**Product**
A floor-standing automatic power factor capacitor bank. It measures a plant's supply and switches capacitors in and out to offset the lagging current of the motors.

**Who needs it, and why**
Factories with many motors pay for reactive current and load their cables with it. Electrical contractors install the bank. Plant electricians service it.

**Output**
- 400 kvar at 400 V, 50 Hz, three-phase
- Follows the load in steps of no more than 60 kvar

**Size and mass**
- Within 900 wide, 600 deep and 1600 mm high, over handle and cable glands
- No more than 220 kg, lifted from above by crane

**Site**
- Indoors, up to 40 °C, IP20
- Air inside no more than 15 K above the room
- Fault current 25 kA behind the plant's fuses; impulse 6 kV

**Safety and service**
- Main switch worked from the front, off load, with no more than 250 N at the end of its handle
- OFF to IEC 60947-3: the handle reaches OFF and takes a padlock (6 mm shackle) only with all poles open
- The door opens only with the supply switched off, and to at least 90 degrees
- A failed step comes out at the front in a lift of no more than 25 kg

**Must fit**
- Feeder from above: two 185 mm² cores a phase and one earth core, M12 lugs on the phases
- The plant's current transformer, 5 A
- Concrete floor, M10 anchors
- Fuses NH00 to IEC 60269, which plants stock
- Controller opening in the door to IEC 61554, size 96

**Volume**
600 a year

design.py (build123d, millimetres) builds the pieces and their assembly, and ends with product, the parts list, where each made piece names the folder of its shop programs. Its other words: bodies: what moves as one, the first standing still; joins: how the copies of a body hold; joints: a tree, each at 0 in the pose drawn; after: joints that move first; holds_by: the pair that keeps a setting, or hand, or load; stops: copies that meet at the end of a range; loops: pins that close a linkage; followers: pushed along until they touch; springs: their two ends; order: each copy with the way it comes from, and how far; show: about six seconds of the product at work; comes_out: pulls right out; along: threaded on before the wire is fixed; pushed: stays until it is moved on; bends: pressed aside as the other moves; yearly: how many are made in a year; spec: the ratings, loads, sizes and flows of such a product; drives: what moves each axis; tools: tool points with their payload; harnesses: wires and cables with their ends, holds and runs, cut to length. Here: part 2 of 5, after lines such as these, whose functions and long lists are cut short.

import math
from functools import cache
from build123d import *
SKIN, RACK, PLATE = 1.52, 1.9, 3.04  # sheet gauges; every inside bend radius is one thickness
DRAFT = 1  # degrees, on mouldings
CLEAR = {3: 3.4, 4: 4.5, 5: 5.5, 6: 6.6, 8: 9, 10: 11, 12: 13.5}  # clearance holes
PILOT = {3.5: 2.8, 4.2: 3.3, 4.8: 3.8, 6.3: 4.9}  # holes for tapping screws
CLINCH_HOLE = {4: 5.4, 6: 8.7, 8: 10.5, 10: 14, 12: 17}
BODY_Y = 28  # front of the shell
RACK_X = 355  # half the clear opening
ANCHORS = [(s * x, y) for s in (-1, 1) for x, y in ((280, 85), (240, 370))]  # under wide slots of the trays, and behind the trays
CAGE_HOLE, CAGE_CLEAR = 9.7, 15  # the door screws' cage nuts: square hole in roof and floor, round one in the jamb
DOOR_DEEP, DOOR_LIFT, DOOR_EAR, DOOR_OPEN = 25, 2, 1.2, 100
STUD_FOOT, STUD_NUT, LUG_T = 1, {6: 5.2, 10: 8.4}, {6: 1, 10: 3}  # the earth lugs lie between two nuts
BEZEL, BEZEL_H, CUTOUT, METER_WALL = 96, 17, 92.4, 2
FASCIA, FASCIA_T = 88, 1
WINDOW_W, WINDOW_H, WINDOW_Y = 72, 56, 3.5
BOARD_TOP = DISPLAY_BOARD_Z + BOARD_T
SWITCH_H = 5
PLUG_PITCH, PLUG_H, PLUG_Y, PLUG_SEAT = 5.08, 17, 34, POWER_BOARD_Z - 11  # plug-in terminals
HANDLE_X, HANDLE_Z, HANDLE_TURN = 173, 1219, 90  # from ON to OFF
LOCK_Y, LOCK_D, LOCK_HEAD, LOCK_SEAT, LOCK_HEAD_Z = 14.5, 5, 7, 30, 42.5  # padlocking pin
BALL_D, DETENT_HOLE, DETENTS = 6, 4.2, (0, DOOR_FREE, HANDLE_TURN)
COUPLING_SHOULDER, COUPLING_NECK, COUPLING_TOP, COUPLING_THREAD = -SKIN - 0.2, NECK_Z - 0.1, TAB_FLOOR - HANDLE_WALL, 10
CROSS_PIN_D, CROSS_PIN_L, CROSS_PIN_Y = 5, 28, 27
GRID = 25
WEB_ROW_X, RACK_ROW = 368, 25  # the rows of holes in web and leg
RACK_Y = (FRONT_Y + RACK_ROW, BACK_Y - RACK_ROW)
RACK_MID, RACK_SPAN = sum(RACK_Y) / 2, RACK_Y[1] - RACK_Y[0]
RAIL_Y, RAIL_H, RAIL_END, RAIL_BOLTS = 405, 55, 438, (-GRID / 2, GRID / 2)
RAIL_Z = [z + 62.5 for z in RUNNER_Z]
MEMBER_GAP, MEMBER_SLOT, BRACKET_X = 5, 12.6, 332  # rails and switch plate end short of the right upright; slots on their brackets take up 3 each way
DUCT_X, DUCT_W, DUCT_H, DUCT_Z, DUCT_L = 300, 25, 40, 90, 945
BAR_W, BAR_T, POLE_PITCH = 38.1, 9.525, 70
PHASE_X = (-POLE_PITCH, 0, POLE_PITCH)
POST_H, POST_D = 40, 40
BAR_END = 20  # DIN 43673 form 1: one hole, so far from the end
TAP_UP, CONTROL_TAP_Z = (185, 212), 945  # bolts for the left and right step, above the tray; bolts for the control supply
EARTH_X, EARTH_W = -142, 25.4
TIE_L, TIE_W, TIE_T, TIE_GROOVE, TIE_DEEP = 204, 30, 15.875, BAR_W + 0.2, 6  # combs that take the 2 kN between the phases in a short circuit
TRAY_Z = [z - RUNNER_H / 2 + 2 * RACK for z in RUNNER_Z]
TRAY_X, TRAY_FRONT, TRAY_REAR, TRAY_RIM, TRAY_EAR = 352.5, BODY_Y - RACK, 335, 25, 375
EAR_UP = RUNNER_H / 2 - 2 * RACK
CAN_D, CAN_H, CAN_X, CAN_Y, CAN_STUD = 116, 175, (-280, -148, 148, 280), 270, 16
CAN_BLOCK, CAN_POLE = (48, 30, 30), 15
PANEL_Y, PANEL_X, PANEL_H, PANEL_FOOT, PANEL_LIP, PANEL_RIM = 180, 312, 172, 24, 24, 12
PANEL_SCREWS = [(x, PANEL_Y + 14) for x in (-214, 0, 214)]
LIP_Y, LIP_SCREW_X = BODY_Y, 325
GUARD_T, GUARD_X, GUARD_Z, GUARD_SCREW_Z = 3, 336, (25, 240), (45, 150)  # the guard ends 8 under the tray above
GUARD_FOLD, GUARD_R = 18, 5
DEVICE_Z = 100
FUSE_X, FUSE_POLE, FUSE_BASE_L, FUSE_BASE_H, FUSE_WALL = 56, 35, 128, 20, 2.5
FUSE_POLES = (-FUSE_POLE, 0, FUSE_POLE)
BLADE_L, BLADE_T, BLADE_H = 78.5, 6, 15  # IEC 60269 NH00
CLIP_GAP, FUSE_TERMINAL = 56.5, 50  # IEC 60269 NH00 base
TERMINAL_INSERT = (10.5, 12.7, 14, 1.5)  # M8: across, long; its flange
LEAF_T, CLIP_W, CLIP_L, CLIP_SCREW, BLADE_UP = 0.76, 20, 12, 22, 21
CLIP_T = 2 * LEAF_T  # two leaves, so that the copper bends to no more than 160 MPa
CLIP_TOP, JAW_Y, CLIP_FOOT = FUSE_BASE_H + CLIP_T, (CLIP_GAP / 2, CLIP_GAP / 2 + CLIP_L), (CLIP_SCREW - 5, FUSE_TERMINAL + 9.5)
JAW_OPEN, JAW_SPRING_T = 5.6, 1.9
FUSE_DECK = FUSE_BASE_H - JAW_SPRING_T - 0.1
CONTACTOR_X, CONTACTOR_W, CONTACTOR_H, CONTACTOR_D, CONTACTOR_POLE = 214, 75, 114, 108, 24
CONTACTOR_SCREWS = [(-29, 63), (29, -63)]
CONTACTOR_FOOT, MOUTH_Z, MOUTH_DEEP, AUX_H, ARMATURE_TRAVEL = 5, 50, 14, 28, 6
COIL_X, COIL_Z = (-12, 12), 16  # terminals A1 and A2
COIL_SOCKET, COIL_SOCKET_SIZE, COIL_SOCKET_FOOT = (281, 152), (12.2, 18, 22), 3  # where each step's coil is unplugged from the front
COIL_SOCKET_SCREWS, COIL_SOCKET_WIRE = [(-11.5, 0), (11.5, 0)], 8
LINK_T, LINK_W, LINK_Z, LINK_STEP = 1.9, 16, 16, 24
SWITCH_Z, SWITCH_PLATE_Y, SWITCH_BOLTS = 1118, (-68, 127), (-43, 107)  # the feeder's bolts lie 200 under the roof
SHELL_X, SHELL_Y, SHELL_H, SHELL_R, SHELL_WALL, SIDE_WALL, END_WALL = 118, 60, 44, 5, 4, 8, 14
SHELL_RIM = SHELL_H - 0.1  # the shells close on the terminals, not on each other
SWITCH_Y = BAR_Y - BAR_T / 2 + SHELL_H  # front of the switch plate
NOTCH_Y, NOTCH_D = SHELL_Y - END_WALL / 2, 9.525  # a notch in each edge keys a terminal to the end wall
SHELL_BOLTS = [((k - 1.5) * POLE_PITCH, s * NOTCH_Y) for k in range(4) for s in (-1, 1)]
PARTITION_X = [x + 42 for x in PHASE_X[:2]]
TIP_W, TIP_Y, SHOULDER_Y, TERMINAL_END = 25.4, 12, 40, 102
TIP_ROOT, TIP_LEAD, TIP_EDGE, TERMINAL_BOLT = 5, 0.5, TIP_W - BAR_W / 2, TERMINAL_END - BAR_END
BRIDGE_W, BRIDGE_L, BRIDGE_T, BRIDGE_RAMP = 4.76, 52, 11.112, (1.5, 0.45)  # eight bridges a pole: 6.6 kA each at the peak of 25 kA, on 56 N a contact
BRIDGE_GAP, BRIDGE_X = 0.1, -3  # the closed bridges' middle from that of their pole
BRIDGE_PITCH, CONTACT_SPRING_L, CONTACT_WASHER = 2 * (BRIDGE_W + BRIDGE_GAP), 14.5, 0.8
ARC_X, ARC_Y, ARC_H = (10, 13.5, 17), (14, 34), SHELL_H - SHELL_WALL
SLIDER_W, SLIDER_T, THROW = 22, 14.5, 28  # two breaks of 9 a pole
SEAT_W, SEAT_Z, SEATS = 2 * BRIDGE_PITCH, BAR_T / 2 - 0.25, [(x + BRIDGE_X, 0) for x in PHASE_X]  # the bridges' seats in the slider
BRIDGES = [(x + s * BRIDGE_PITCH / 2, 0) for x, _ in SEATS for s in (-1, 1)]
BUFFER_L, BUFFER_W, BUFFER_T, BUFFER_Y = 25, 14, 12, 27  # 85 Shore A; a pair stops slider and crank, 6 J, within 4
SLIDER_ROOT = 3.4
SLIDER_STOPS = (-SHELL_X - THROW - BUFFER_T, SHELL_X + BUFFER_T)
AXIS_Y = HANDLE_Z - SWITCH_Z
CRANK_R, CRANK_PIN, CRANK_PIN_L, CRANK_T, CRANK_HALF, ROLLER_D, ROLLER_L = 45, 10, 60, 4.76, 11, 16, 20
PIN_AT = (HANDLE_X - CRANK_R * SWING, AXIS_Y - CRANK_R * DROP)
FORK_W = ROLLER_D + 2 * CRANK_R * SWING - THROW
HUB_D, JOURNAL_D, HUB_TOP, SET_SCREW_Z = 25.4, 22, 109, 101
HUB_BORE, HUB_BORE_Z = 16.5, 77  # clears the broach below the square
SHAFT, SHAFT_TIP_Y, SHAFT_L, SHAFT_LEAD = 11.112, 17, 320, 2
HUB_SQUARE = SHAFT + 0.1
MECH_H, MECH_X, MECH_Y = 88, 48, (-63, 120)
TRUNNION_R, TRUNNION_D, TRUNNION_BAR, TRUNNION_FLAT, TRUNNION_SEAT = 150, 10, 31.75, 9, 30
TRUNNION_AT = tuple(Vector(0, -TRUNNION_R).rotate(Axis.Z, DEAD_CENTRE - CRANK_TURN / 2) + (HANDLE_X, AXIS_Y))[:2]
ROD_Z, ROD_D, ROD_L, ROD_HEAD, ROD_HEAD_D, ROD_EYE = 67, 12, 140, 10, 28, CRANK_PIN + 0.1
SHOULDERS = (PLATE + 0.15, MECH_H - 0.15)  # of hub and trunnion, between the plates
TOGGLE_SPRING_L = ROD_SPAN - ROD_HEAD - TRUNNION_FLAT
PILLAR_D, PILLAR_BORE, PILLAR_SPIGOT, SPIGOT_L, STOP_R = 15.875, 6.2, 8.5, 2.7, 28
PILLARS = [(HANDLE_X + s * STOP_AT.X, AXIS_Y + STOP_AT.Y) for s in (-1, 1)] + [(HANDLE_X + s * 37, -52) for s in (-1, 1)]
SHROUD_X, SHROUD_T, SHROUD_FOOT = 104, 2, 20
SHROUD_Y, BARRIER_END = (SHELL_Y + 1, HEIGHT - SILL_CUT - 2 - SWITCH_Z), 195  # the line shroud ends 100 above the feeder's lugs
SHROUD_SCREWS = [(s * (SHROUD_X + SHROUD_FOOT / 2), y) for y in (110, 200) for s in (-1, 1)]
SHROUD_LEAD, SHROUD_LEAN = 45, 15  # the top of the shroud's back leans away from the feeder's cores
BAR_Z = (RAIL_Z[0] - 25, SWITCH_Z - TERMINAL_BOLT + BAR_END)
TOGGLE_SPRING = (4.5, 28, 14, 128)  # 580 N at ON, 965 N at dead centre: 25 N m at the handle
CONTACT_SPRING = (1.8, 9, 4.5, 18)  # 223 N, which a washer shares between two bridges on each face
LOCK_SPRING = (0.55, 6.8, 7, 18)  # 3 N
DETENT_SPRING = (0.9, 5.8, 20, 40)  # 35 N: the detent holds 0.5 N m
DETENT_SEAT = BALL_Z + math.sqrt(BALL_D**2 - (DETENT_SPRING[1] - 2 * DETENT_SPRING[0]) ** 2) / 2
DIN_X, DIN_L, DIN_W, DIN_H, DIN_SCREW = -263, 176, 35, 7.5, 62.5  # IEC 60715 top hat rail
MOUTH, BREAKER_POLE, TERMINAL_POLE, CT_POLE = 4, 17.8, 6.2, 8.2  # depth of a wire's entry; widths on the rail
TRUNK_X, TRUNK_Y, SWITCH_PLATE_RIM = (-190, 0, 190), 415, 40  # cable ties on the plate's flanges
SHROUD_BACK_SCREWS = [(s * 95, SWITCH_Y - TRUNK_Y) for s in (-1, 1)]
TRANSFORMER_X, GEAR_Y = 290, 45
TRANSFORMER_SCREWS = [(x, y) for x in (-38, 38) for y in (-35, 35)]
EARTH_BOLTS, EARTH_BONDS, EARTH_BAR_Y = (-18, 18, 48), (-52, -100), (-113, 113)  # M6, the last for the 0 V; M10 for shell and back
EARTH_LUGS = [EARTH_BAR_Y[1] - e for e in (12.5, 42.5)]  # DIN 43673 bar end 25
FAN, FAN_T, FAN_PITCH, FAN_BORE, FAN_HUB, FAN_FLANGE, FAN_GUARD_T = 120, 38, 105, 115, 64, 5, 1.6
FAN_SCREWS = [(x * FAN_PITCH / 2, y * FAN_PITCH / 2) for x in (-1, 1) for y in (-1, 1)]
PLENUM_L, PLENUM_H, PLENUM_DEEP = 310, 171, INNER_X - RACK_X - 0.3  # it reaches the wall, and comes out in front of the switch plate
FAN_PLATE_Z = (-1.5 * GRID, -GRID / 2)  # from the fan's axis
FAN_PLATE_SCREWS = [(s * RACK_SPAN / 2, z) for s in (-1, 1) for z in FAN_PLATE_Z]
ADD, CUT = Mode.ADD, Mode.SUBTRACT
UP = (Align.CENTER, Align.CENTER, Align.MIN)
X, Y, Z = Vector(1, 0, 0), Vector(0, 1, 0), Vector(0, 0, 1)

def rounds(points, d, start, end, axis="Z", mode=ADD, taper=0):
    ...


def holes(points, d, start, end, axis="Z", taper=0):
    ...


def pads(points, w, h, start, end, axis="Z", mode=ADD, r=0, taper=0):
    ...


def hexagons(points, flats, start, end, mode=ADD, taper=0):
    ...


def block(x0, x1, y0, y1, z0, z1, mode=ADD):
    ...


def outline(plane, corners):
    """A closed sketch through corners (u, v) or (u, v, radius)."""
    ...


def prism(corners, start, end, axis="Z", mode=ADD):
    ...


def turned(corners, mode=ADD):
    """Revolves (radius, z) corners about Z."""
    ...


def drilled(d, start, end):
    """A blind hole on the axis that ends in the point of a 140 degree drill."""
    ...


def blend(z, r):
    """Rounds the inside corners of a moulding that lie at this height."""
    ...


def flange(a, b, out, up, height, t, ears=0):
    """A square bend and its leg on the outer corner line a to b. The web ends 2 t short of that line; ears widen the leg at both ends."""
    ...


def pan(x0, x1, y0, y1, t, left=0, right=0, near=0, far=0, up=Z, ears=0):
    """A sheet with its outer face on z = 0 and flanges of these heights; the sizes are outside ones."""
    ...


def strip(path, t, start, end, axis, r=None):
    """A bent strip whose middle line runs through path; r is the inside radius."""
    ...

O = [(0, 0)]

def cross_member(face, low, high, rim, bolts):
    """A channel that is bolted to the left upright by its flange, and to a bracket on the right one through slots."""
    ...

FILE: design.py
def end_bracket(face, bolts, tabs):
    """x = 0 is the upright's face, y = 0 its row of holes; the tabs lie behind the cross member"""
    front = face + RACK - RACK_Y[1]
    with BuildPart() as bracket:
        block(-RACK, 0, front + 2 * RACK, RAIL_END - RACK_Y[1], tabs[0][0], tabs[-1][1])
        for low, high in tabs:
            flange((0, front, low), (0, front, high), -Y, -X, RACK_X - BRACKET_X + 12, RACK)
        holes([(0, z) for z in bolts], CLEAR[6], -RACK, 0, "X")
        holes([(BRACKET_X - RACK_X, z) for z in bolts], CLINCH_HOLE[6], front, front + RACK, "Y")
    return bracket.part


def make_rail_bracket():
    return end_bracket(RAIL_Y, RAIL_BOLTS, [(-23, 23)])


def make_plate_bracket():
    return end_bracket(SWITCH_Y, SWITCH_BOLTS, [(z - 11, z + 11) for z in SWITCH_BOLTS])


def make_bar_rail():
    with BuildPart() as rail:
        cross_member(RAIL_Y, -RAIL_H / 2, RAIL_H / 2, 20, RAIL_BOLTS)
        holes([(x, 0) for x in PHASE_X], CLEAR[8], -RACK, 0)
        holes([(s * DUCT_X, 0) for s in (-1, 1)], PILOT[4.2], -RACK, 0)
    return rail.part


def switch_plate_nuts():
    return {6: SHELL_BOLTS + PILLARS + [(EARTH_X, y) for y in EARTH_BOLTS], 10: [(EARTH_X, y) for y in (*EARTH_LUGS, EARTH_BONDS[0])]}


def make_switch_plate():
    top = SWITCH_PLATE_Y[1]
    with BuildPart() as plate:
        cross_member(SWITCH_Y, *SWITCH_PLATE_Y, SWITCH_PLATE_RIM, SWITCH_BOLTS)
        for d, spots in switch_plate_nuts().items():
            holes(spots, CLINCH_HOLE[d], -RACK, 0)
        holes([(DIN_X + s * DIN_SCREW, GEAR_Y) for s in (-1, 1)] + [(TRANSFORMER_X + x, GEAR_Y + y) for x, y in TRANSFORMER_SCREWS], PILOT[4.8], -RACK, 0)
        holes(SHROUD_SCREWS[:2], PILOT[4.2], -RACK, 0)
        holes(SHROUD_BACK_SCREWS, PILOT[4.8], top - RACK, top, "Y")
    return plate.part


def make_fan_plate():
    """Carries fan and plenum between two uprights"""
    with BuildPart() as plate:
        pads(O, FAN + 20, FAN + 20, -SKIN, 0, r=3)
        pads([(0, sum(FAN_PLATE_Z) / 2)], RACK_SPAN + 28, GRID + 24, -SKIN, 0, r=3)
        holes(O, FAN_BORE, -SKIN, 0)
        holes(FAN_SCREWS, CLEAR[4], -SKIN, 0)
        holes(FAN_PLATE_SCREWS, 7, -SKIN, 0)
    return plate.part


def make_plenum():
    """Its four rims reach the side wall, so that the fan's air can only leave by the slots"""
    with BuildPart() as plenum:
        pan(-PLENUM_L / 2, PLENUM_L / 2, -PLENUM_H / 2, PLENUM_H / 2, SKIN, *[PLENUM_DEEP] * 4, up=-Z, ears=DOOR_EAR)
        holes(O, FAN_BORE, -SKIN, 0)
        holes(FAN_SCREWS, CLINCH_HOLE[4], -SKIN, 0)
    return plenum.part


# ---- Bars
def tap_heights():
    return [z + up for z in TRAY_Z for up in TAP_UP]


def busbar_holes():
    """The joints have clinch nuts, so that they are undone from the front."""
    return {CLINCH_HOLE[6]: [CONTROL_TAP_Z], CLEAR[8]: RAIL_Z, CLINCH_HOLE[8]: tap_heights(), CLINCH_HOLE[12]: [BAR_Z[1] - BAR_END]}


def make_busbar():
    """y is the height above the floor"""
    with BuildPart() as bar:
        block(-BAR_W / 2, BAR_W / 2, *BAR_Z, -BAR_T, 0)
        for d, heights in busbar_holes().items():
            holes([(0, z) for z in heights], d, -BAR_T, 0)
    return bar.part


def make_bar_tie():
    """Combs the three bars together in front of their posts"""
    with BuildPart() as tie:
        pads(O, TIE_L, TIE_W, -TIE_DEEP, TIE_T - TIE_DEEP)
        pads([(x, 0) for x in PHASE_X], TIE_GROOVE, TIE_W, -TIE_DEEP, 0, mode=CUT)
        holes([(x, 0) for x in PHASE_X], CLEAR[8], 0, TIE_T)
    return tie.part


def make_earth_bar():
    with BuildPart() as bar:
        block(-EARTH_W / 2, EARTH_W / 2, *EARTH_BAR_Y, 0, BAR_T)
        holes([(0, y) for y in EARTH_BOLTS], CLEAR[6], 0, BAR_T)
        holes([(0, y) for y in (*EARTH_LUGS, *EARTH_BONDS)], CLEAR[10], 0, BAR_T)
    return bar.part


# ---- Trays
def make_tray():
    with BuildPart() as tray:
        pan(-TRAY_X, TRAY_X, TRAY_FRONT + 2 * RACK, TRAY_REAR, RACK, TRAY_RIM, TRAY_RIM, far=TRAY_RIM)
        edge = TRAY_X - 2 * RACK
        flange((-edge, TRAY_FRONT), (edge, TRAY_FRONT), -Y, Z, TRAY_RIM, RACK, ears=TRAY_EAR - edge)
        holes([(x, CAN_Y) for x in CAN_X], 13, 0, RACK)  # M12 can studs
        holes(PANEL_SCREWS, PILOT[4.8], 0, RACK)
        pads([(40 * k, 110) for k in range(-6, 7)], 20, 100, 0, RACK, mode=CUT, r=5)  # air
        pads([(x, 110) for x, _ in ANCHORS[::2]], 36, 100, 0, RACK, mode=CUT, r=5)  # a socket reaches the front anchors
        pads([(40 * k, CAN_Y - 5) for k in range(-1, 2)], 20, 90, 0, RACK, mode=CUT, r=5)
        holes([(s * WEB_ROW_X, RACK + EAR_UP) for s in (-1, 1)], 7, TRAY_FRONT, BODY_Y, "Y")
        holes([(s * LIP_SCREW_X, RACK + EAR_UP) for s in (-1, 1)], CLEAR[5], TRAY_FRONT, BODY_Y, "Y")
    return tray.part


def make_device_panel():
    """Carries fuses and contactors on y = 0; its cheeks reach forward to the guard"""
    edge, low, high, front = PANEL_X - 2 * SKIN, 2 * SKIN, PANEL_H - 2 * SKIN, LIP_Y - PANEL_Y
    with BuildPart() as panel:
        block(-edge, edge, 0, SKIN, low, high)
        flange((-edge, 0), (edge, 0), -Z, Y, PANEL_FOOT, SKIN)
        flange((-edge, 0, PANEL_H), (edge, 0, PANEL_H), Z, Y, PANEL_RIM, SKIN)  # a round edge under the leads
        for s in (-1, 1):
            flange((s * PANEL_X, SKIN, low), (s * PANEL_X, SKIN, high), X * s, -Y, -front - SKIN, SKIN)
            flange((s * (PANEL_X - SKIN), front, low), (s * (PANEL_X - SKIN), front, high), -Y, X * s, PANEL_LIP, SKIN)
        holes([(x, y - PANEL_Y) for x, y in PANEL_SCREWS], CLEAR[5], 0, SKIN)
        holes([(s * FUSE_X + p * FUSE_POLE, DEVICE_Z) for s in (-1, 1) for p in (-1, 1)], PILOT[4.2], 0, SKIN, "Y")
        holes([(s * CONTACTOR_X + x, DEVICE_Z + z) for s in (-1, 1) for x, z in CONTACTOR_SCREWS], PILOT[4.8], 0, SKIN, "Y")
        holes([(s * LIP_SCREW_X, z) for s in (-1, 1) for z in (EAR_UP, *GUARD_SCREW_Z)], PILOT[4.8], front, front + SKIN, "Y")
        holes([(s * COIL_SOCKET[0] + x, COIL_SOCKET[1]) for s in (-1, 1) for x, _ in COIL_SOCKET_SCREWS], PILOT[3.5], 0, SKIN, "Y")
        for x, high in ((142, 120), (276, 105)):  # air to the cans
            pads([(s * x, 30 + high / 2) for s in (-1, 1)], 36, high, 0, SKIN, "Y", CUT, r=6)
        pads([(front / 2, 130)], 100, 32, -PANEL_X, PANEL_X, "X", CUT, r=12)  # hand holds
    return panel.part


def make_tray_guard():
    """Its top folds back under the tray above, so that a push cannot widen the gap; it comes off before that tray slides out"""
    low, top = GUARD_Z
    high, edge = top - 2 * GUARD_T, GUARD_X - GUARD_R
    with BuildPart() as guard:
        pads([(0, (low + high) / 2)], 2 * GUARD_X, high - low, 0, GUARD_T, r=GUARD_R)
        flange((-edge, top, GUARD_T), (edge, top, GUARD_T), Y, -Z, GUARD_FOLD, GUARD_T)
        holes([(s * LIP_SCREW_X, z) for s in (-1, 1) for z in GUARD_SCREW_Z], CLEAR[5], 0, GUARD_T)
        pads([(150 * i - 225, 60 + 25 * k) for i in range(4) for k in range(7)], 120, 8, 0, GUARD_T, mode=CUT, r=3.5)  # air
    return guard.part


def pole_ends(y):
    return [(x, s * y) for x in FUSE_POLES for s in (-1, 1)]


def make_fuse_base():
    """Three poles of IEC 60269 size NH00"""
    top, under, wide, root = FUSE_BASE_H, FUSE_DECK - FUSE_WALL, 3 * FUSE_POLE, 0.6
    fixings, (insert, _, collar, collar_t) = [(s * FUSE_POLE, 0) for s in (-1, 1)], TERMINAL_INSERT
    with BuildPart() as base:
        pads(O, wide, FUSE_BASE_L, 0, FUSE_DECK, r=3.5, taper=DRAFT)
        pads(O, wide - 2 * FUSE_WALL, FUSE_BASE_L - 2 * FUSE_WALL, 0, under, mode=CUT, r=1.2, taper=DRAFT)
        pads([(s * FUSE_POLE / 2, 0) for s in (-1, 1)], 2.6, FUSE_BASE_L - 4, FUSE_DECK, top + 42, taper=0.5)  # barriers
        for z in (under, FUSE_DECK):
            blend(z, root)
        for spots, d, end in ((pole_ends(FUSE_TERMINAL), insert + 6.5, FUSE_WALL), (pole_ends(CLIP_SCREW), 9, top - 15), (fixings, 9.5, 0)):  # bosses with flared roots
            rounds(spots, d, under, end, taper=DRAFT)
            rounds(spots, d + 2 * root, under, under - 2 * root, taper=45)
        for near, far in ((CLIP_FOOT[0], JAW_Y[0] - 0.2), (JAW_Y[1] + 0.2, CLIP_FOOT[1])):  # seats of the clips; the jaw springs lie between them
            pads(pole_ends((near + far) / 2), CLIP_W, far - near, FUSE_DECK, top, r=1, taper=DRAFT)
        holes(pole_ends(FUSE_TERMINAL), collar + 0.4, top, top - collar_t, taper=DRAFT)
        holes(pole_ends(FUSE_TERMINAL), insert, top - collar_t, 2 * FUSE_WALL, taper=DRAFT)  # seats of the inserts, which hold the terminals down
        holes(pole_ends(CLIP_SCREW), PILOT[4.2], top, top - 13, taper=0.5)
        holes(fixings, CLEAR[4], top, 0, taper=-0.5)
    return base.part


def lyre(half, t, r):
    strip([(-x, z) for x, z in half[::-1]] + half, t, *JAW_Y, "Y", r)


def clip_leaf(layer):
    """Jaws and terminal in one; two leaves give an NH00 blade 36 mm2. y is from the fuse's middle"""
    t, top, knee, (near, far) = LEAF_T, BLADE_UP + BLADE_H, 0.3 * layer, CLIP_FOOT
    side, jaw, low = CLIP_W / 2 + (3.5 - layer) * t, JAW_OPEN / 2 + (1.5 - layer) * t, layer * t
    with BuildPart() as clip:
        lyre([(side, low + t / 2), (side, 9 - knee), (jaw, BLADE_UP + 2 - knee), (jaw, top - 4 + knee), (jaw + 2, top - 0.6 + knee)], t, (3 - layer) * t)
        pads([(0, (near + far) / 2)], CLIP_W, far - near, low, low + t, r=2)
        holes([(0, CLIP_SCREW)], CLEAR[4], 0, CLIP_T)
        holes([(0, FUSE_TERMINAL)], 8.4, 0, CLIP_T)
    return clip.part


def make_outer_clip():
    return clip_leaf(0)


def make_fuse_clip():
    return clip_leaf(1)


def make_jaw_spring():
    """Lies under the clip and presses its jaws on the blade"""
    t, middle = JAW_SPRING_T, BLADE_UP + BLADE_H / 2
    side, pad = CLIP_W / 2 + 2 * CLIP_T + 0.2 + t / 2, JAW_OPEN / 2 + CLIP_T + t / 2
    with BuildPart() as spring:
        lyre([(side, -t / 2), (side, 15), (pad, middle - 2), (pad, middle + 2.5)], t, 1.5 * t)
    return spring.part


def link(k, side):
    """Joins a fuse's lower terminal to the contactor; the three of a step lie one inside the other"""
    fuse, pole = FUSE_X + (1 - k) * FUSE_POLE, CONTACTOR_X - (1 - k) * CONTACTOR_POLE
    fuse_y, pole_y, half = -CLIP_TOP, -MOUTH_Z, LINK_W / 2
    run, bolt = pole_y - 10 - k * LINK_STEP, DEVICE_Z - FUSE_TERMINAL - LINK_Z
    with BuildPart() as strap:
        prism([(fuse - half, fuse_y - 2 * LINK_T), (fuse - half, run - LINK_W, 6), (pole + half, run - LINK_W, 6), (pole + half, pole_y - 2 * LINK_T),
               (pole - half, pole_y - 2 * LINK_T), (pole - half, run, 2), (fuse + half, run, 2), (fuse + half, fuse_y - 2 * LINK_T)], 0, LINK_T)
        flange((fuse - half, fuse_y), (fuse + half, fuse_y), Y, Z, bolt + 9, LINK_T)
        flange((pole - half, pole_y), (pole + half, pole_y), Y, Z, DEVICE_Z - CONTACTOR_H / 2 + MOUTH_DEEP - 1 - LINK_Z, LINK_T)
        holes([(fuse, bolt)], 8.4, fuse_y - LINK_T, fuse_y, "Y")
        if side < 0:
            mirror(about=Plane.YZ, mode=Mode.REPLACE)
    return strap.part


def make_short_link_right():
    return link(0, 1)


def make_middle_link_right():
    return link(1, 1)


def make_long_link_right():
    return link(2, 1)


def make_short_link_left():
    return link(0, -1)


def make_middle_link_left():
    return link(1, -1)


def make_long_link_left():
    return link(2, -1)


# ---- Isolator
def make_isolator_shell():
    """Two of them, rim to rim, clamp the terminals and hold slider and arc plates"""
    seat, room_x, room_y = SHELL_H - BAR_T / 2, SHELL_X - SIDE_WALL, SHELL_Y - END_WALL
    walls = [-room_x, *[x + s * SHELL_WALL / 2 for x in PARTITION_X for s in (-1, 1)], room_x]
    beds = [(x, s * NOTCH_Y) for x in PHASE_X for s in (-1, 1)]
    arc_y, arc_l = sum(ARC_Y) / 2, ARC_Y[1] - ARC_Y[0]
    with BuildPart() as shell:
        pads(O, 2 * SHELL_X, 2 * SHELL_Y, SHELL_RIM, 0, r=SHELL_R, taper=DRAFT)
        for left, right in zip(walls[::2], walls[1::2]):
            pads([((left + right) / 2, 0)], right - left, 2 * room_y, SHELL_RIM, SHELL_WALL, mode=CUT, r=2, taper=DRAFT)
        pads([(x + ARC_X[1], s * arc_y) for x in PHASE_X for s in (-1, 1)], 13, arc_l + 5, SHELL_WALL, SHELL_WALL + 3, taper=DRAFT)
        pads([(x + a, s * arc_y) for x in PHASE_X for a in ARC_X for s in (-1, 1)], SKIN + 0.3, arc_l + 0.4, SHELL_WALL + 3, SHELL_WALL, mode=CUT, taper=DRAFT)
        pads(beds, BAR_W + 0.5, END_WALL + 4, SHELL_RIM, seat, mode=CUT, taper=DRAFT)
        pads([(x + TIP_EDGE, y) for x, y in beds], 6, END_WALL + 4, seat, seat - 8, mode=CUT, taper=DRAFT)  # arc vents, far from the next phase
        pads(O, 3 * SHELL_X, SLIDER_W + 0.7, SHELL_RIM, SHELL_H - SLIDER_T / 2 - 0.3, mode=CUT, taper=DRAFT)
        rounds([(x + s * BAR_W / 2, y) for x, y in beds for s in (-1, 1)], NOTCH_D - 0.15, seat, SHELL_RIM, taper=DRAFT)
        holes(SHELL_BOLTS, CLEAR[6] + 0.8, SHELL_RIM, 0, taper=0.5)
        holes([(x, y) for x, y in beds if x], PILOT[4.2], 0, 12)
    return shell.part


def make_isolator_terminal():
    half, t = BAR_W / 2, BAR_T / 2
    with BuildPart() as terminal:
        prism([(-half, TIP_Y), (TIP_EDGE, TIP_Y), (TIP_EDGE, SHOULDER_Y, TIP_ROOT), (half, SHOULDER_Y), (half, TERMINAL_END), (-half, TERMINAL_END)], -t, t)
        rims = terminal.edges().filter_by(Axis.Z, reverse=True).filter_by_position(Axis.Y, TIP_Y + 1, SHOULDER_Y + 1)
        chamfer(rims, TIP_LEAD)
        holes([(s * half, NOTCH_Y) for s in (-1, 1)], NOTCH_D, -t, t)
        holes([(0, TERMINAL_BOLT)], CLEAR[12], -t, t)  # DIN 43673 bar end 40, form 1, for lugs M12
    return terminal.part


def bridge_section():
    """Beside the screw's axis; ramps of 17 degrees lift it onto the tips."""
    (run, rise), near, far = BRIDGE_RAMP, BRIDGE_GAP / 2, BRIDGE_GAP / 2 + BRIDGE_W
    return [(far - run, 0), (far, rise), (far, BRIDGE_T), (near, BRIDGE_T), (near, rise), (near + run, 0)]


def make_contact_bridge():
    """Two lie side by side with the screw in their notches. Fitted with contact grease on ramps and tips, over a plating that slides without it"""
    with BuildPart() as bridge:
        prism(bridge_section(), -BRIDGE_L / 2, BRIDGE_L / 2, "Y")
        holes(O, CLEAR[4], 0, BRIDGE_T)
    return bridge.part


def make_arc_plate():
    near, far = ARC_Y
    throat, jaw = BRIDGE_L / 2 + 3, BAR_T / 2 + BRIDGE_T + 3
    half = [(jaw, throat, 2), (jaw, near, 1), (ARC_H, near, 1), (ARC_H, far, 1)]
    with BuildPart() as plate:
        prism(half + [(-x, y, r) for x, y, r in half[::-1]], -SKIN / 2, SKIN / 2)
    return plate.part


def slider_outline():
    """Head and yoke carry the buffers; the crank's roller crosses the fork freely and then strikes a prong."""
    w, ear, (head, yoke), root = SLIDER_W / 2, BUFFER_Y + BUFFER_L / 2 + 1, SLIDER_STOPS, SLIDER_ROOT
    left = HANDLE_X - (THROW + FORK_W) / 2
    right, low, high = left + FORK_W, AXIS_Y - CRANK_R - ROLLER_D / 2 - 1, PIN_AT[1] + 7
    return outline(Plane.XY, [(head - 18, -ear, 8), (head, -ear), (head, -w, root), (yoke, -w, root), (yoke, -ear), (yoke + 4, -ear), (right + 16, low - 16, 6), (right + 16, high, 3), (right, high),
                              (right, low, 8), (left, low, 8), (left, high), (yoke - 7, high, 3), (yoke - 7, ear + 9, 3), (yoke, ear + 2, root), (yoke, w, root), (head, w, root), (head, ear), (head - 18, ear, 8)])


def make_contact_slider():
    """Faced on both sides, and greased in its guides"""
    t = SLIDER_T / 2
    with BuildPart() as slider:
        extrude(slider_outline(), t, both=True)
        for s in (-1, 1):
            pads(SEATS, SEAT_W, 2 * SLIDER_W, s * SEAT_Z, s * t, mode=CUT)
        holes(BRIDGES, CLEAR[4], -t, t)
    return slider.part


def make_buffer():
    with BuildPart() as buffer:
        pads(O, BUFFER_W, BUFFER_L, 0, BUFFER_T, r=2)
    return buffer.part


def make_mechanism_plate():
    with BuildPart() as plate:
        pads([(0, sum(MECH_Y) / 2)], 2 * MECH_X, MECH_Y[1] - MECH_Y[0], 0, PLATE, r=6)
        holes([(0, AXIS_Y)], JOURNAL_D, 0, PLATE)
        holes([(TRUNNION_AT[0] - HANDLE_X, TRUNNION_AT[1])], TRUNNION_D, 0, PLATE)
        holes([(x - HANDLE_X, y) for x, y in PILLARS], PILLAR_SPIGOT, 0, PLATE)
    return plate.part


def make_pillar():
    """Its spigots keep the two plates' bearings in line"""
    r, spigot, high = PILLAR_D / 2, PILLAR_SPIGOT / 2 - 0.03, MECH_H - PLATE
    end = [(PILLAR_BORE / 2, -SPIGOT_L), (spigot - 0.4, -SPIGOT_L), (spigot, 0.4 - SPIGOT_L), (spigot, 0), (r, 0)]
    with BuildPart() as pillar:
        turned(end + [(x, high - z) for x, z in end[::-1]])
    return pillar.part


def make_crank_hub():
    r, (low, high) = JOURNAL_D / 2 - 0.06, SHOULDERS
    with BuildPart() as hub:
        turned([(0, 0.3), (r - 0.4, 0.3), (r, 0.7), (r, low), (HUB_D / 2, low), (HUB_D / 2, high), (r, high), (r, HUB_TOP - 1), (r - 1, HUB_TOP), (0, HUB_TOP)])
        drilled(HUB_BORE, 0, HUB_BORE_Z)
        pads(O, HUB_SQUARE, HUB_SQUARE, 0, HUB_TOP, mode=CUT)
        holes([(0, SET_SCREW_Z)], 5, 0, HUB_D, "Y")
    return hub.part


def make_crank_arm():
    with BuildPart() as arm:
        with BuildSketch():
            Circle(HUB_D / 2 + 6)
            with Locations((0, -CRANK_R / 2)):
                SlotCenterToCenter(CRANK_R, 2 * CRANK_HALF, rotation=90)
        extrude(amount=CRANK_T)
        holes(O, HUB_D + 0.1, 0, CRANK_T)
        holes([(0, -CRANK_R)], CRANK_PIN, 0, CRANK_T)
    return arm.part


def make_spring_rod():
    r, head, spigot = ROD_D / 2 - 0.1, ROD_HEAD_D / 2, TOGGLE_SPRING[1] / 2 - TOGGLE_SPRING[0] - 0.4
    with BuildPart() as rod:
        turned([(0, -ROD_HEAD), (head - 2.5, -ROD_HEAD), (head, 2.5 - ROD_HEAD), (head, ROD_HEAD), (spigot, ROD_HEAD), (spigot, ROD_L / 2), (r, ROD_L / 2 + 4), (r, ROD_L - 1), (r - 1, ROD_L), (0, ROD_L)])
        holes(O, ROD_EYE, -ROD_HEAD_D, ROD_HEAD_D, "X")
    return rod.part


def make_trunnion():
    r, bar, (low, high), top, waist = TRUNNION_D / 2 - 0.05, TRUNNION_BAR / 2, SHOULDERS, MECH_H + PLATE, SHELL_H + SLIDER_T / 2 + 1
    with BuildPart() as trunnion:
        turned([(0, 0.3), (r - 0.4, 0.3), (r, 0.7), (r, low), (6, low), (6, waist - 1), (bar, waist + 4), (bar, high), (r, high), (r, top - 0.4), (r - 0.4, top), (0, top)])
        pads([(0, ROD_Z)], 2 * TRUNNION_BAR, TRUNNION_SEAT, TRUNNION_FLAT, TRUNNION_BAR, "Y", CUT)  # the spring's seat
        holes([(0, ROD_Z)], ROD_D, -TRUNNION_BAR, TRUNNION_BAR, "Y")
    return trunnion.part


def make_switch_shaft():
    with BuildPart() as shaft:
        pads(O, SHAFT, SHAFT, -SHAFT_L, 0)
        chamfer(shaft.edges().filter_by(Axis.Z, reverse=True), SHAFT_LEAD)
        holes([(0, SHAFT_TIP_Y - CROSS_PIN_Y)], CROSS_PIN_D, -SHAFT, SHAFT, "Y")
    return shaft.part


def make_line_shroud():
    """With switch plate and shroud back it boxes in the feeder's terminals and lugs, which stay live at OFF"""
    side, low, high = SHROUD_X - SHROUD_T / 2, SHROUD_T / 2, 2 * SHELL_H + SHROUD_T / 2
    half = [(side, high), (side, low), (SHROUD_X + SHROUD_FOOT, low)]
    with BuildPart() as shroud:
        strip([(-x, z) for x, z in half[::-1]] + half, SHROUD_T, *SHROUD_Y, "Y")
        holes(SHROUD_SCREWS, CLEAR[4], 0, SHROUD_T)
    return shroud.part


def make_phase_barrier():
    """Bonded into the line shroud; its legs stand between the phases"""
    side, high = POLE_PITCH / 2, 2 * SHELL_H - SHROUD_T / 2
    with BuildPart() as barrier:
        strip([(-side, 1), (-side, high), (side, high), (side, 1)], SHROUD_T, SHROUD_Y[0], BARRIER_END, "Y")
    return barrier.part


def make_shroud_back():
    """Stands on the switch plate's upper flange; its top leads the rear cores in, and keeps the cut edge 13 from them"""
    half, low, t, top = SHROUD_X + SHROUD_FOOT, SWITCH_PLATE_Y[1], RACK / 2, SHROUD_Y[1]
    with BuildPart() as back:
        strip([(low + t, -SWITCH_PLATE_RIM), (low + t, -t), (top - SHROUD_LEAD, -t), (top, -t - SHROUD_LEAD * math.tan(math.radians(SHROUD_LEAN)))], RACK, -half, half, "X")
        holes(SHROUD_SCREWS[2:], PILOT[4.2], -RACK, 0)
        holes(SHROUD_BACK_SCREWS, CLEAR[5], low, low + RACK, "Y")
    return back.part


def make_load_shroud():
    near, ears = SHELL_Y + 1, [(s * POLE_PITCH, NOTCH_Y) for s in (-1, 1)]
    with BuildPart() as shroud:
        pan(-SHROUD_X, SHROUD_X, near, TERMINAL_END + 2, SHROUD_T, 55, 55, up=-Z)
        pads(ears, 40, 2 * (near - NOTCH_Y), -SHROUD_T, 0)
        holes(ears, CLEAR[4], -SHROUD_T, 0)
    return shroud.part


def tube(outer, inner, length):
    with BuildPart() as ring:
        rounds(O, outer, 0, length)
        holes(O, inner, 0, length)
    return ring.part


def coil_spring(sizes, length):
    wire, outer = sizes[:2]
    return tube(outer, outer - 2 * wire, length)


def make_toggle_spring():
    return coil_spring(TOGGLE_SPRING, TOGGLE_SPRING_L)


def make_contact_spring():
    return coil_spring(CONTACT_SPRING, CONTACT_SPRING_L)


def make_lock_spring():
    return coil_spring(LOCK_SPRING, LOCK_HEAD_Z - LOCK_SEAT)

def make_detent_spring():
    return coil_spring(DETENT_SPRING, COUPLING_TOP - DETENT_SEAT)


# ---- Standard parts
FLANGE_HEAD = {6: (10, 6.6, 14.2, 1.1), 8: (13, 8.1, 18, 1.2)}  # DIN 6921: flats, height, flange, its edge
SPRUNG_HEAD = {6: (10, 4, 14, 1.3), 8: (13, 5.3, 18, 1.4), 10: (16, 6.4, 23, 1.6), 12: (18, 7.5, 29, 2.2)}  # DIN 6900-5: flats, height, conical washer, its thickness
FLANGE_NUT = {6: (10, 6, 14.2, 1.1), 10: (15, 10, 21.8, 1.5), 12: (18, 12, 26, 1.8)}  # DIN 6923
PAN_HEAD = {4: (8, 3.1), 6: (12, 4.6), 3.5: (6.6, 2.9), 4.2: (8, 3.5), 4.8: (9.1, 4), 6.3: (12, 5.2)}
CLINCH_BODY = {4: (7.9, 2), 6: (11, 4), 8: (12.7, 5.5), 10: (17.4, 7.5), 12: (20.6, 8.5)}
PITCH = {6: 1, 8: 1.25, 10: 1.5, 12: 1.75, 16: 1.5, 40: 1.5}
GLAND = {16: (20, 24, 8, 8, 5), 40: (46, 42, 12, 28, 7)}  # flats, height, thread length, bore, lock nut


def flanged_hexagon(flats, height, flange_d, edge):
    hexagons(O, flats, 0, height)
    turned([(0, 0), (flange_d / 2, 0), (flange_d / 2, edge), (0.6 * flats, 1.6 * edge), (0, 1.6 * edge)])


def shank(d, length, point=None):
    tip, cone = point or (0.4 * d, 0.1 * d)
    turned([(0, 0), (0, -length), (tip, -length), (d / 2, cone - length), (d / 2, 0)])


def flange_bolt(d, length):
    with BuildPart() as bolt:
        flanged_hexagon(*FLANGE_HEAD[d])
        shank(d, length)
    return bolt.part


def joint_bolt(d, length):
    flats, height, washer, t = SPRUNG_HEAD[d]
    with BuildPart() as bolt:  # its conical washer is drawn pressed flat
        rounds(O, washer, 0, t)
        hexagons(O, flats, t, t + height)
        shank(d, length - t)
    return bolt.part


def flange_nut(d):
    with BuildPart() as nut:
        flanged_hexagon(*FLANGE_NUT[d])
        holes(O, d, 0, d)
    return nut.part


def hex_nut(d, flats, height, collar=0):
    with BuildPart() as nut:
        hexagons(O, flats, 0, height)
        if collar:
            rounds(O, flats - 0.5, height, height + collar, taper=20)
        holes(O, d, 0, height + collar)
    return nut.part


def pan_screw(d, length):
    head, high = PAN_HEAD[d]
    with BuildPart() as screw:
        turned([(0, 0), (head / 2, 0), (head / 2, high, 0.55 * high), (0, high)])
        shank(d, length, (0.1 * d, 0.8 * d) if d in PILOT else None)
        for w, h in ((0.5 * head, 0.2 * d), (0.2 * d, 0.5 * head)):
            pads(O, w, h, 0.45 * high, high, mode=CUT)
    return screw.part


def cap_screw(d, length, head):
    with BuildPart() as screw:
        rounds(O, head, 0, d)
        shank(d, length)
        hexagons(O, d - 1, 0.45 * d, d, CUT)
    return screw.part


def button_screw(length):
    with BuildPart() as screw:  # ISO 7380 M6
        turned([(0, 0), (5.25, 0), (5.25, 3.3, 2.8), (0, 3.3)])
        shank(6, length)
        hexagons(O, 4, 1.3, 3.3, CUT)
    return screw.part


def set_screw(d, length):
    with BuildPart() as screw:
        shank(d, length)
        hexagons(O, d / 2, -2.3, 0, CUT)
    return screw.part


def pin(d, length):
    with BuildPart() as dowel:
        rounds(O, d, 0, length)
        chamfer(dowel.edges().filter_by(GeomType.CIRCLE), 0.1 * d)
    return dowel.part


def spring_pin(d, length):
    wall = d / 5
    with BuildPart() as roll:  # ISO 8752, heavy duty
        with Locations((0, 0, -length / 2)):
            Cylinder(d / 2, length)
            chamfer(roll.edges().filter_by(GeomType.CIRCLE), wall, wall / 2)
            Cylinder(d / 2 - wall, length, mode=CUT)
        with Locations((0, -d / 2, -length / 2)):
            Box(0.6 * wall, d, length, mode=CUT)
    return roll.part


def stud(d, length, foot=0):
    with BuildPart() as bolt:  # clinched or, with a foot, welded
        turned([(0, 0), (d / 2, 0), (d / 2, length - 0.1 * d), (0.4 * d, length), (0, length)])
        if foot:
            rounds(O, foot, 0, STUD_FOOT)
    return bolt.part


def clinch_nut(d):
    body, height = CLINCH_BODY[d]
    with BuildPart() as nut:
        turned([(d / 2, -0.9), (CLINCH_HOLE[d] / 2, -0.9), (CLINCH_HOLE[d] / 2, 0), (body / 2, 0), (body / 2, height), (d / 2, height)])
    return nut.part


def make_blind_rivet():
    grip = SKIN + RACK
    with BuildPart() as rivet:
        turned([(1.4, 1.7), (3.2, 1.5), (4.75, 0.6), (4.75, 0), (2.4, 0), (2.4, -grip), (3.5, -grip), (3.5, -grip - 2), (2.6, -grip - 4.8), (0, -grip - 4.8), (0, 0.6), (1.4, 0.6)])
    return rivet.part


def make_detent_ball():
    with BuildPart() as ball:
        Sphere(BALL_D / 2)
    return ball.part


def make_terminal_insert():
    d, length, collar, collar_t = TERMINAL_INSERT
    with BuildPart() as insert:  # drawn at the root of its knurl
        turned([(4, 0), (collar / 2, 0), (collar / 2, -collar_t), (d / 2, -collar_t), (d / 2 - (length - collar_t) * math.tan(math.radians(DRAFT)), -length), (4, -length)])
    return insert.part


def make_cage_nut():
    with BuildPart() as nut:  # floats 1 each way in its cage
        pads(O, 12, 12, 0.5, 5)
        holes(O, 6, 0, 5)
    return nut.part


def make_nut_cage():
    lip = CAGE_HOLE / 2
    with BuildPart() as cage:
        pads(O, 15, 15, 0, 6)
        pads(O, 14, 14, 0.5, 5.5, mode=CUT)
        pads(O, CAGE_HOLE - 1, CAGE_HOLE - 1, 0, 6, mode=CUT)
        for s in (-1, 1):
            prism([(s * x, z) for x, z in ((lip - 0.5, 0), (lip, 0), (lip, -SKIN), (lip + 0.7, -SKIN), (lip, -SKIN - 0.9), (lip - 0.5, -SKIN - 0.9))], -4, 4, "Y")
    return cage.part


def gland(d):
    flats, high, thread, bore, _ = GLAND[d]
    with BuildPart() as body:  # IEC 62444
        turned([(0, -thread), (d / 2, -thread), (d / 2, 0), (0.46 * flats, 0), (0.46 * flats, high, 0.15 * flats), (0, high)])
        hexagons(O, flats, 0, 0.18 * high)
        hexagons(O, flats, 0.35 * high, 0.75 * high)
        holes(O, bore, -thread, high)
        rounds(O, bore + 1, high - 5, high - 3)  # dust disc, until the feeder is drawn in
    return body.part


# ---- Bought units
def make_capacitor_can():
    r, bead = CAN_D / 2, CAN_H - 20
    with BuildPart() as can:  # the bead unfolds under pressure and breaks the leads
        turned([(0, -CAN_STUD), (6, -CAN_STUD), (6, 0), (r, 0, 3), (r, bead - 3), (r - 3, bead), (r, bead + 3), (r, CAN_H - 3), (r + 1.5, CAN_H - 3), (r + 1.5, CAN_H + 2), (r - 2, CAN_H + 2), (r - 2, CAN_H), (0, CAN_H)])
    return can.part


def make_capacitor_terminals():
    wide, deep, high = CAN_BLOCK
    with BuildPart() as terminals:
        pads(O, wide, deep, CAN_H, CAN_H + high, r=2)
        pads([(k * CAN_POLE, CAN_H + high / 2) for k in (-1, 0, 1)], 12, 13, -deep / 2, MOUTH - deep / 2, "Y", CUT)
        holes([(k * CAN_POLE, -5) for k in (-1, 0, 1)], 7, CAN_H + high - 5, CAN_H + high)
    return terminals.part


def make_contactor():
    poles, shoulder, end = [k * CONTACTOR_POLE for k in (-1, 0, 1)], CONTACTOR_D - 30, CONTACTOR_H / 2
    with BuildPart() as case:
        pads(O, CONTACTOR_W, CONTACTOR_H + 24, 0, CONTACTOR_FOOT, r=3)
        pads(O, CONTACTOR_W, CONTACTOR_H, CONTACTOR_FOOT, shoulder, r=1.5)
        pads(O, CONTACTOR_W, 66, shoulder, CONTACTOR_D, r=1.5)
        pads(O, 64, 44, CONTACTOR_D, CONTACTOR_D + AUX_H, r=1.5)  # leading contacts
        holes(CONTACTOR_SCREWS, CLEAR[5], 0, CONTACTOR_FOOT)
        holes([(x, s * (end - 7)) for x in poles for s in (-1, 1)], 9, shoulder - 8, shoulder)
        pads([(x, MOUTH_Z) for x in poles], 14, 25, end - MOUTH, end, "Y", CUT)  # double box terminals
        pads([(x, MOUTH_Z + LINK_T / 2) for x in poles], LINK_W + 0.6, LINK_T, -end, MOUTH_DEEP - end, "Y", CUT)  # closed on the links
        pads([(x, COIL_Z) for x in COIL_X], 8, 6, end - MOUTH, end, "Y", CUT)
        pads(O, 14.2, 8.2, CONTACTOR_D - ARMATURE_TRAVEL, CONTACTOR_D + AUX_H, mode=CUT)
        pads(O, 50.2, 14.2, CONTACTOR_D - ARMATURE_TRAVEL, CONTACTOR_D + 12, mode=CUT)
    return case.part


def make_contactor_armature():
    with BuildPart() as armature:
        pads(O, 50, 14, CONTACTOR_D, CONTACTOR_D + 12)
        pads(O, 14, 8, CONTACTOR_D + 12, CONTACTOR_D + AUX_H + ARMATURE_TRAVEL)
    return armature.part


def make_damping_resistors():
    """Three coils of resistance wire on their plug strip, from the leading contacts to the main terminals."""
    poles, shoulder = [k * CONTACTOR_POLE for k in (-1, 0, 1)], CONTACTOR_D - 30
    with BuildPart() as coils:
        pads([(0, 39.5)], 62, 11, shoulder, shoulder + 5)
        rounds([(x, 40) for x in poles], 3, shoulder + 5, CONTACTOR_D - 8)
        rounds([(x, 40) for x in poles], 12, CONTACTOR_D - 8, CONTACTOR_D + 20)
        rounds([(x, CONTACTOR_D + 16) for x in poles], 3, 22, 36, "Y")
    return coils.part


def make_coil_socket():
    wide, high, deep = COIL_SOCKET_SIZE
    with BuildPart() as socket:
        pads(O, 32, 12, 0, COIL_SOCKET_FOOT, r=2)
        pads(O, wide, high, 0, deep)
        holes(COIL_SOCKET_SCREWS, 4, 0, COIL_SOCKET_FOOT)
        pads(O, 10.4, 15.2, deep - 8, deep, mode=CUT)  # for a pluggable terminal 5.08
        pads([(s * PLUG_PITCH / 2, COIL_SOCKET_WIRE) for s in (-1, 1)], 4, 4, high / 2 - MOUTH, high / 2, "Y", CUT)
    return socket.part


def make_fuse_body():
    with BuildPart() as body:  # IEC 60269 NH00; z = 0 is the blades' lower edge
        pads([(0, 10)], 29, 44, -22.5, 22.5, "Y", r=3)
        block(-0.25, 0.25, -23, 23, 0, BLADE_H, CUT)
    return body.part


def make_fuse_blades():
    with BuildPart() as blades:
        block(-0.25, 0.25, -22.5, 22.5, 0, BLADE_H)  # the element
        for s in (-1, 1):
            prism([(-13, -10), (13, -10), (13, 30), (3, 30), (3, 35), (5, 35), (5, 45), (-5, 45), (-5, 35), (-3, 35), (-3, 30), (-13, 30)], s * 22.5, s * 24.5, "Y")
            prism([(-2, 0), (2, 0), (BLADE_T / 2, 2), (BLADE_T / 2, BLADE_H), (-BLADE_T / 2, BLADE_H), (-BLADE_T / 2, 2)], s * 24.5, s * BLADE_L / 2, "Y")
    return blades.part


def make_post_insulator():
    with BuildPart() as post:
        rounds(O, 0.8 * POST_D, 0, POST_H)
        with BuildSketch(Plane.XY.offset(0.3 * POST_H)):
            RegularPolygon(POST_D / 2, 8)
        extrude(amount=0.4 * POST_H)
        holes(O, 8, 0, 14)
        holes(O, 8, POST_H - 14, POST_H)
    return post.part


def make_fan_frame():
    with BuildPart() as frame:
        for z in (0, FAN_T - FAN_FLANGE):
            pads(O, FAN, FAN, z, z + FAN_FLANGE, r=6)
        rounds(O, FAN - 0.4, 0, FAN_T)
        holes(O, FAN_BORE, 0, FAN_T)
        rounds(O, FAN_HUB, 0, FAN_FLANGE)
        with PolarLocations((FAN_BORE + FAN_HUB) / 4, 3, -90):
            Box((FAN_BORE - FAN_HUB) / 2 + 2, 5, FAN_FLANGE, align=UP)
        holes(FAN_SCREWS, 4.3, 0, FAN_T)
    return frame.part


def make_fan_rotor():
    low, high = FAN_FLANGE + 0.4, FAN_T - 0.5
    with BuildPart() as blade:
        with BuildSketch(Plane.YZ.offset(FAN_HUB / 4)):
            with BuildLine():
                ThreePointArc((-17, low + 2), (2, low + 13), (17, high - 3))
                ThreePointArc((17, high - 3), (1, low + 15), (-17, low + 2))
            make_face()
        extrude(amount=FAN / 2)
        rounds(O, FAN_BORE - 3, low, high, mode=Mode.INTERSECT)
    with BuildPart() as rotor:
        turned([(0, low), (FAN_HUB / 2, low), (FAN_HUB / 2, high, 2.5), (0, high)])
        with PolarLocations(0, 5):
            add(blade.part)
    return rotor.part


def make_fan_guard():
    with BuildPart() as guard:
        with BuildSketch():
            for r in range(56, 8, -7):
                Circle(r + FAN_GUARD_T)
                Circle(r, mode=CUT)
            Circle(8)
            for angle in (45, -45):
                Rectangle(FAN_PITCH * math.sqrt(2), 3, rotation=angle)
            with Locations(*FAN_SCREWS):
                Circle(4.5)
                Circle(CLEAR[4] / 2, mode=CUT)
        extrude(amount=FAN_GUARD_T)
    return guard.part


def make_din_rail():
    with BuildPart() as rail:  # IEC 60715, 35 x 7.5
        strip([(-DIN_W / 2, DIN_H - 0.5), (-13, DIN_H - 0.5), (-13, 0.5), (13, 0.5), (13, DIN_H - 0.5), (DIN_W / 2, DIN_H - 0.5)], 1, -DIN_L / 2, DIN_L / 2, "X", r=0.5)
        pads([(k * GRID - DIN_SCREW, 0) for k in range(6)], 15, 5.3, 0, 1, mode=CUT, r=2.6)
    return rail.part


def din_device(wide, high, deep, nose, shoulder, poles):
    """A unit with a DIN foot; z = 0 is the rail's face."""
    with BuildPart() as device:
        pads(O, wide, high, -5.5, shoulder)
        pads(O, wide, nose, shoulder, deep)
        pads(O, wide, DIN_W - 3, -5.5, 0, mode=CUT)
        pads(O, wide, DIN_W + 0.2, -1.2, 0, mode=CUT)
        for s in (-1, 1) if poles else ():
            pads([((k - (poles - 1) / 2) * wide / poles, shoulder / 2) for k in range(poles)], min(wide / poles - 1.2, 9), 8, s * (high / 2 - MOUTH), s * high / 2, "Y", CUT)
    return device.part


def make_transformer_core():
    with BuildPart() as core:  # EI 96 on its foot plate
        pads(O, 96, 84, 0, 2, r=4)
        pads(O, 96, 46, 2, 82)
        pads([(s * 24, 42) for s in (-1, 1)], 16, 48, -23, 23, "Y", CUT)
        holes(TRANSFORMER_SCREWS, CLEAR[5], 0, 2)
    return core.part


def make_transformer_coil():
    with BuildPart() as coil:
        pads(O, 63, 78, 18, 66, r=10)
        pads(O, 32, 46, 18, 66, mode=CUT)
        block(-25, 25, 24, 38, 66, 84)  # terminals
        pads([(10 * k, 75) for k in range(-2, 3)], 6, 6, 38 - MOUTH, 38, "Y", CUT)
    return coil.part


def make_duct():
    with BuildPart() as duct:
        block(-DUCT_W / 2, DUCT_W / 2, 0, DUCT_L, 0, DUCT_H)
        block(1.5 - DUCT_W / 2, DUCT_W / 2 - 1.5, 0, DUCT_L, 1.5, DUCT_H, CUT)
        pads([(s * DUCT_W / 2, DUCT_H - 3) for s in (-1, 1)], 1.2, 2, 0, DUCT_L, "Y", CUT)
        pads([(y, DUCT_H) for y in range(10, DUCT_L, GRID)], 8, 2 * DUCT_H - 16, -DUCT_W, DUCT_W, "X", CUT)
        holes([(0, z - DUCT_Z) for z in RAIL_Z], CLEAR[4], 0, 1.5)
    return duct.part


def make_duct_lid():
    w = DUCT_W / 2
    half = [(w + 1.2, 1.2), (w + 1.2, -4), (w, -4), (w - 0.5, -2), (w, -2), (w, 0)]
    with BuildPart() as lid:
        prism(half + [(-x, z) for x, z in half[::-1]], 0, DUCT_L, "Y")
    return lid.part


def make_tie_mount():
    with BuildPart() as mount:
        pads(O, 25, 25, 0, 1.5, r=2)
        pads(O, 10, 10, 1.5, 5)
        pads(O, 12, 5.5, 1.5, 3.5, mode=CUT)
        pads(O, 5.5, 12, 1.5, 3.5, mode=CUT)
    return mount.part


def make_display():
    with BuildPart() as display:
        pads(O, WINDOW_W + 2, WINDOW_H + 2, 0, BEZEL_H - FASCIA_T - BOARD_TOP - 0.2)
    return display.part


def make_key_switch():
    with BuildPart() as switch:
        pads(O, 6, 6, 0, 3.5)
        pads([(0, s * 2.25) for s in (-1, 1)], 9, 0.7, 0, 0.3)  # legs
        holes(O, 3.7, 2.2, 3.5)
    return switch.part


def make_key_plunger():
    with BuildPart() as plunger:
        rounds(O, 3.5, 2.7, SWITCH_H)
    return plunger.part


# ---- The pieces
PIECES = {}
GREY, ZINC, BLACK = "#b8c6c0 paint", "zinc steel", "#14151c plastic"


def made(material, finish, *names, **more):
    for name in names:
        PIECES[name] = {"folder": name.lower().replace(" ", "_"), "material": material, "finish": finish, **more}


def bought(name, sold_as, material=None, finish=None, grams=None, threads=None):
    PIECES[name] = {k: v for k, v in {"bought": sold_as, "material": material, "finish": finish, "grams": grams, "threads": threads}.items() if v}


def thread(male, d, start, end, pitch=None):
    return {"male": male, "d": d, "pitch": pitch or PITCH[d], "from": [0, 0, start], "to": [0, 0, end]}


made("steel DC01", GREY, "Left wall", "Right wall", "Floor", "Roof", "Back", "Door", "Hinge lug", "Stay bracket")
made("mild steel S235", GREY, "Door spacer")
made("aluminium 5052-H32", "aluminium", "Gland plate")
made("galvanised steel DX51D", ZINC, "Upright", "Runner", "Bar rail", "Rail bracket", "Switch plate", "Plate bracket", "Shroud back", "Fan plate", "Plenum", "Tray", "Device panel", "Stirrup", "Keyhole plate")
made("steel DC01", ZINC, "Arc plate")
made("mild steel S235", ZINC, "Mechanism plate", "Crank arm", "Crank hub", "Lifting bracket", "Lock plate", "Hinge arm", "Door stay")
made("free-cutting steel 11SMnPb30", ZINC, "Hinge pin", "Stay bush", "Pillar", "Spring rod", "Trunnion", "Coupling", "Lock pin")
made("spring steel", "steel", "Toggle spring", "Contact spring", "Lock spring", "Detent spring")
made("copper ETP", "tin", "Busbar", "Earth bar", *[f"{size} link {side}" for size in ("Short", "Middle", "Long") for side in ("left", "right")])
made("copper ETP", "graphite silver", "Isolator terminal", "Contact bridge")  # silver-graphite plating; the terminals' bolted ends are plain silver
made("copper CuCr1Zr", "silver", "Fuse clip", "Outer clip", flexible=True)
made("steel C45", ZINC, "Jaw spring", "Switch shaft")
made("BMC", "dark grey plastic", "Isolator shell")
made("GPO-3 laminate", "#9c2b22 plastic", "Contact slider", "Bar tie")
made("rubber PU", "black rubber", "Buffer")
made("PA6-GF30 V0", "dark grey plastic", "Fuse base")
made("PA6-GF30", BLACK, "Handle base", "Handle lever")
made("aluminium 6061-T6", "#d8202a paint", "Padlock tab")
made("PC-ABS V0", "#2c3440 plastic", "Bezel", "Controller case")
made("PC-ABS V0", "white plastic", "Key")
made("PC", "#c8141e plastic", "Fascia")
made("PC V0", "clear", "Tray guard", "Line shroud", "Phase barrier", "Load shroud")
made("FR4", "green plastic", "Display board", "Power board")

for d, length, grams in ((6, 16, 7), (8, 12, 14), (8, 30, 20)):
    bought(f"Flange bolt M{d}x{length}", f"hex flange bolt M{d} x {length}, class 8.8, zinc plated, DIN 6921", "steel, class 8.8", ZINC, grams, [thread(True, d, -2 * PITCH[d], -length)])
for d, length, grams in ((6, 20, 7), (8, 16, 13), (8, 20, 14), (10, 25, 27), (12, 30, 49), (12, 40, 56)):
    bought(f"Joint bolt M{d}x{length}", f"hex bolt M{d} x {length} with captive conical spring washer, class 8.8, zinc plated, DIN 6900-5", "steel, class 8.8", ZINC, grams, [thread(True, d, -PITCH[d], SPRUNG_HEAD[d][3] - length)])
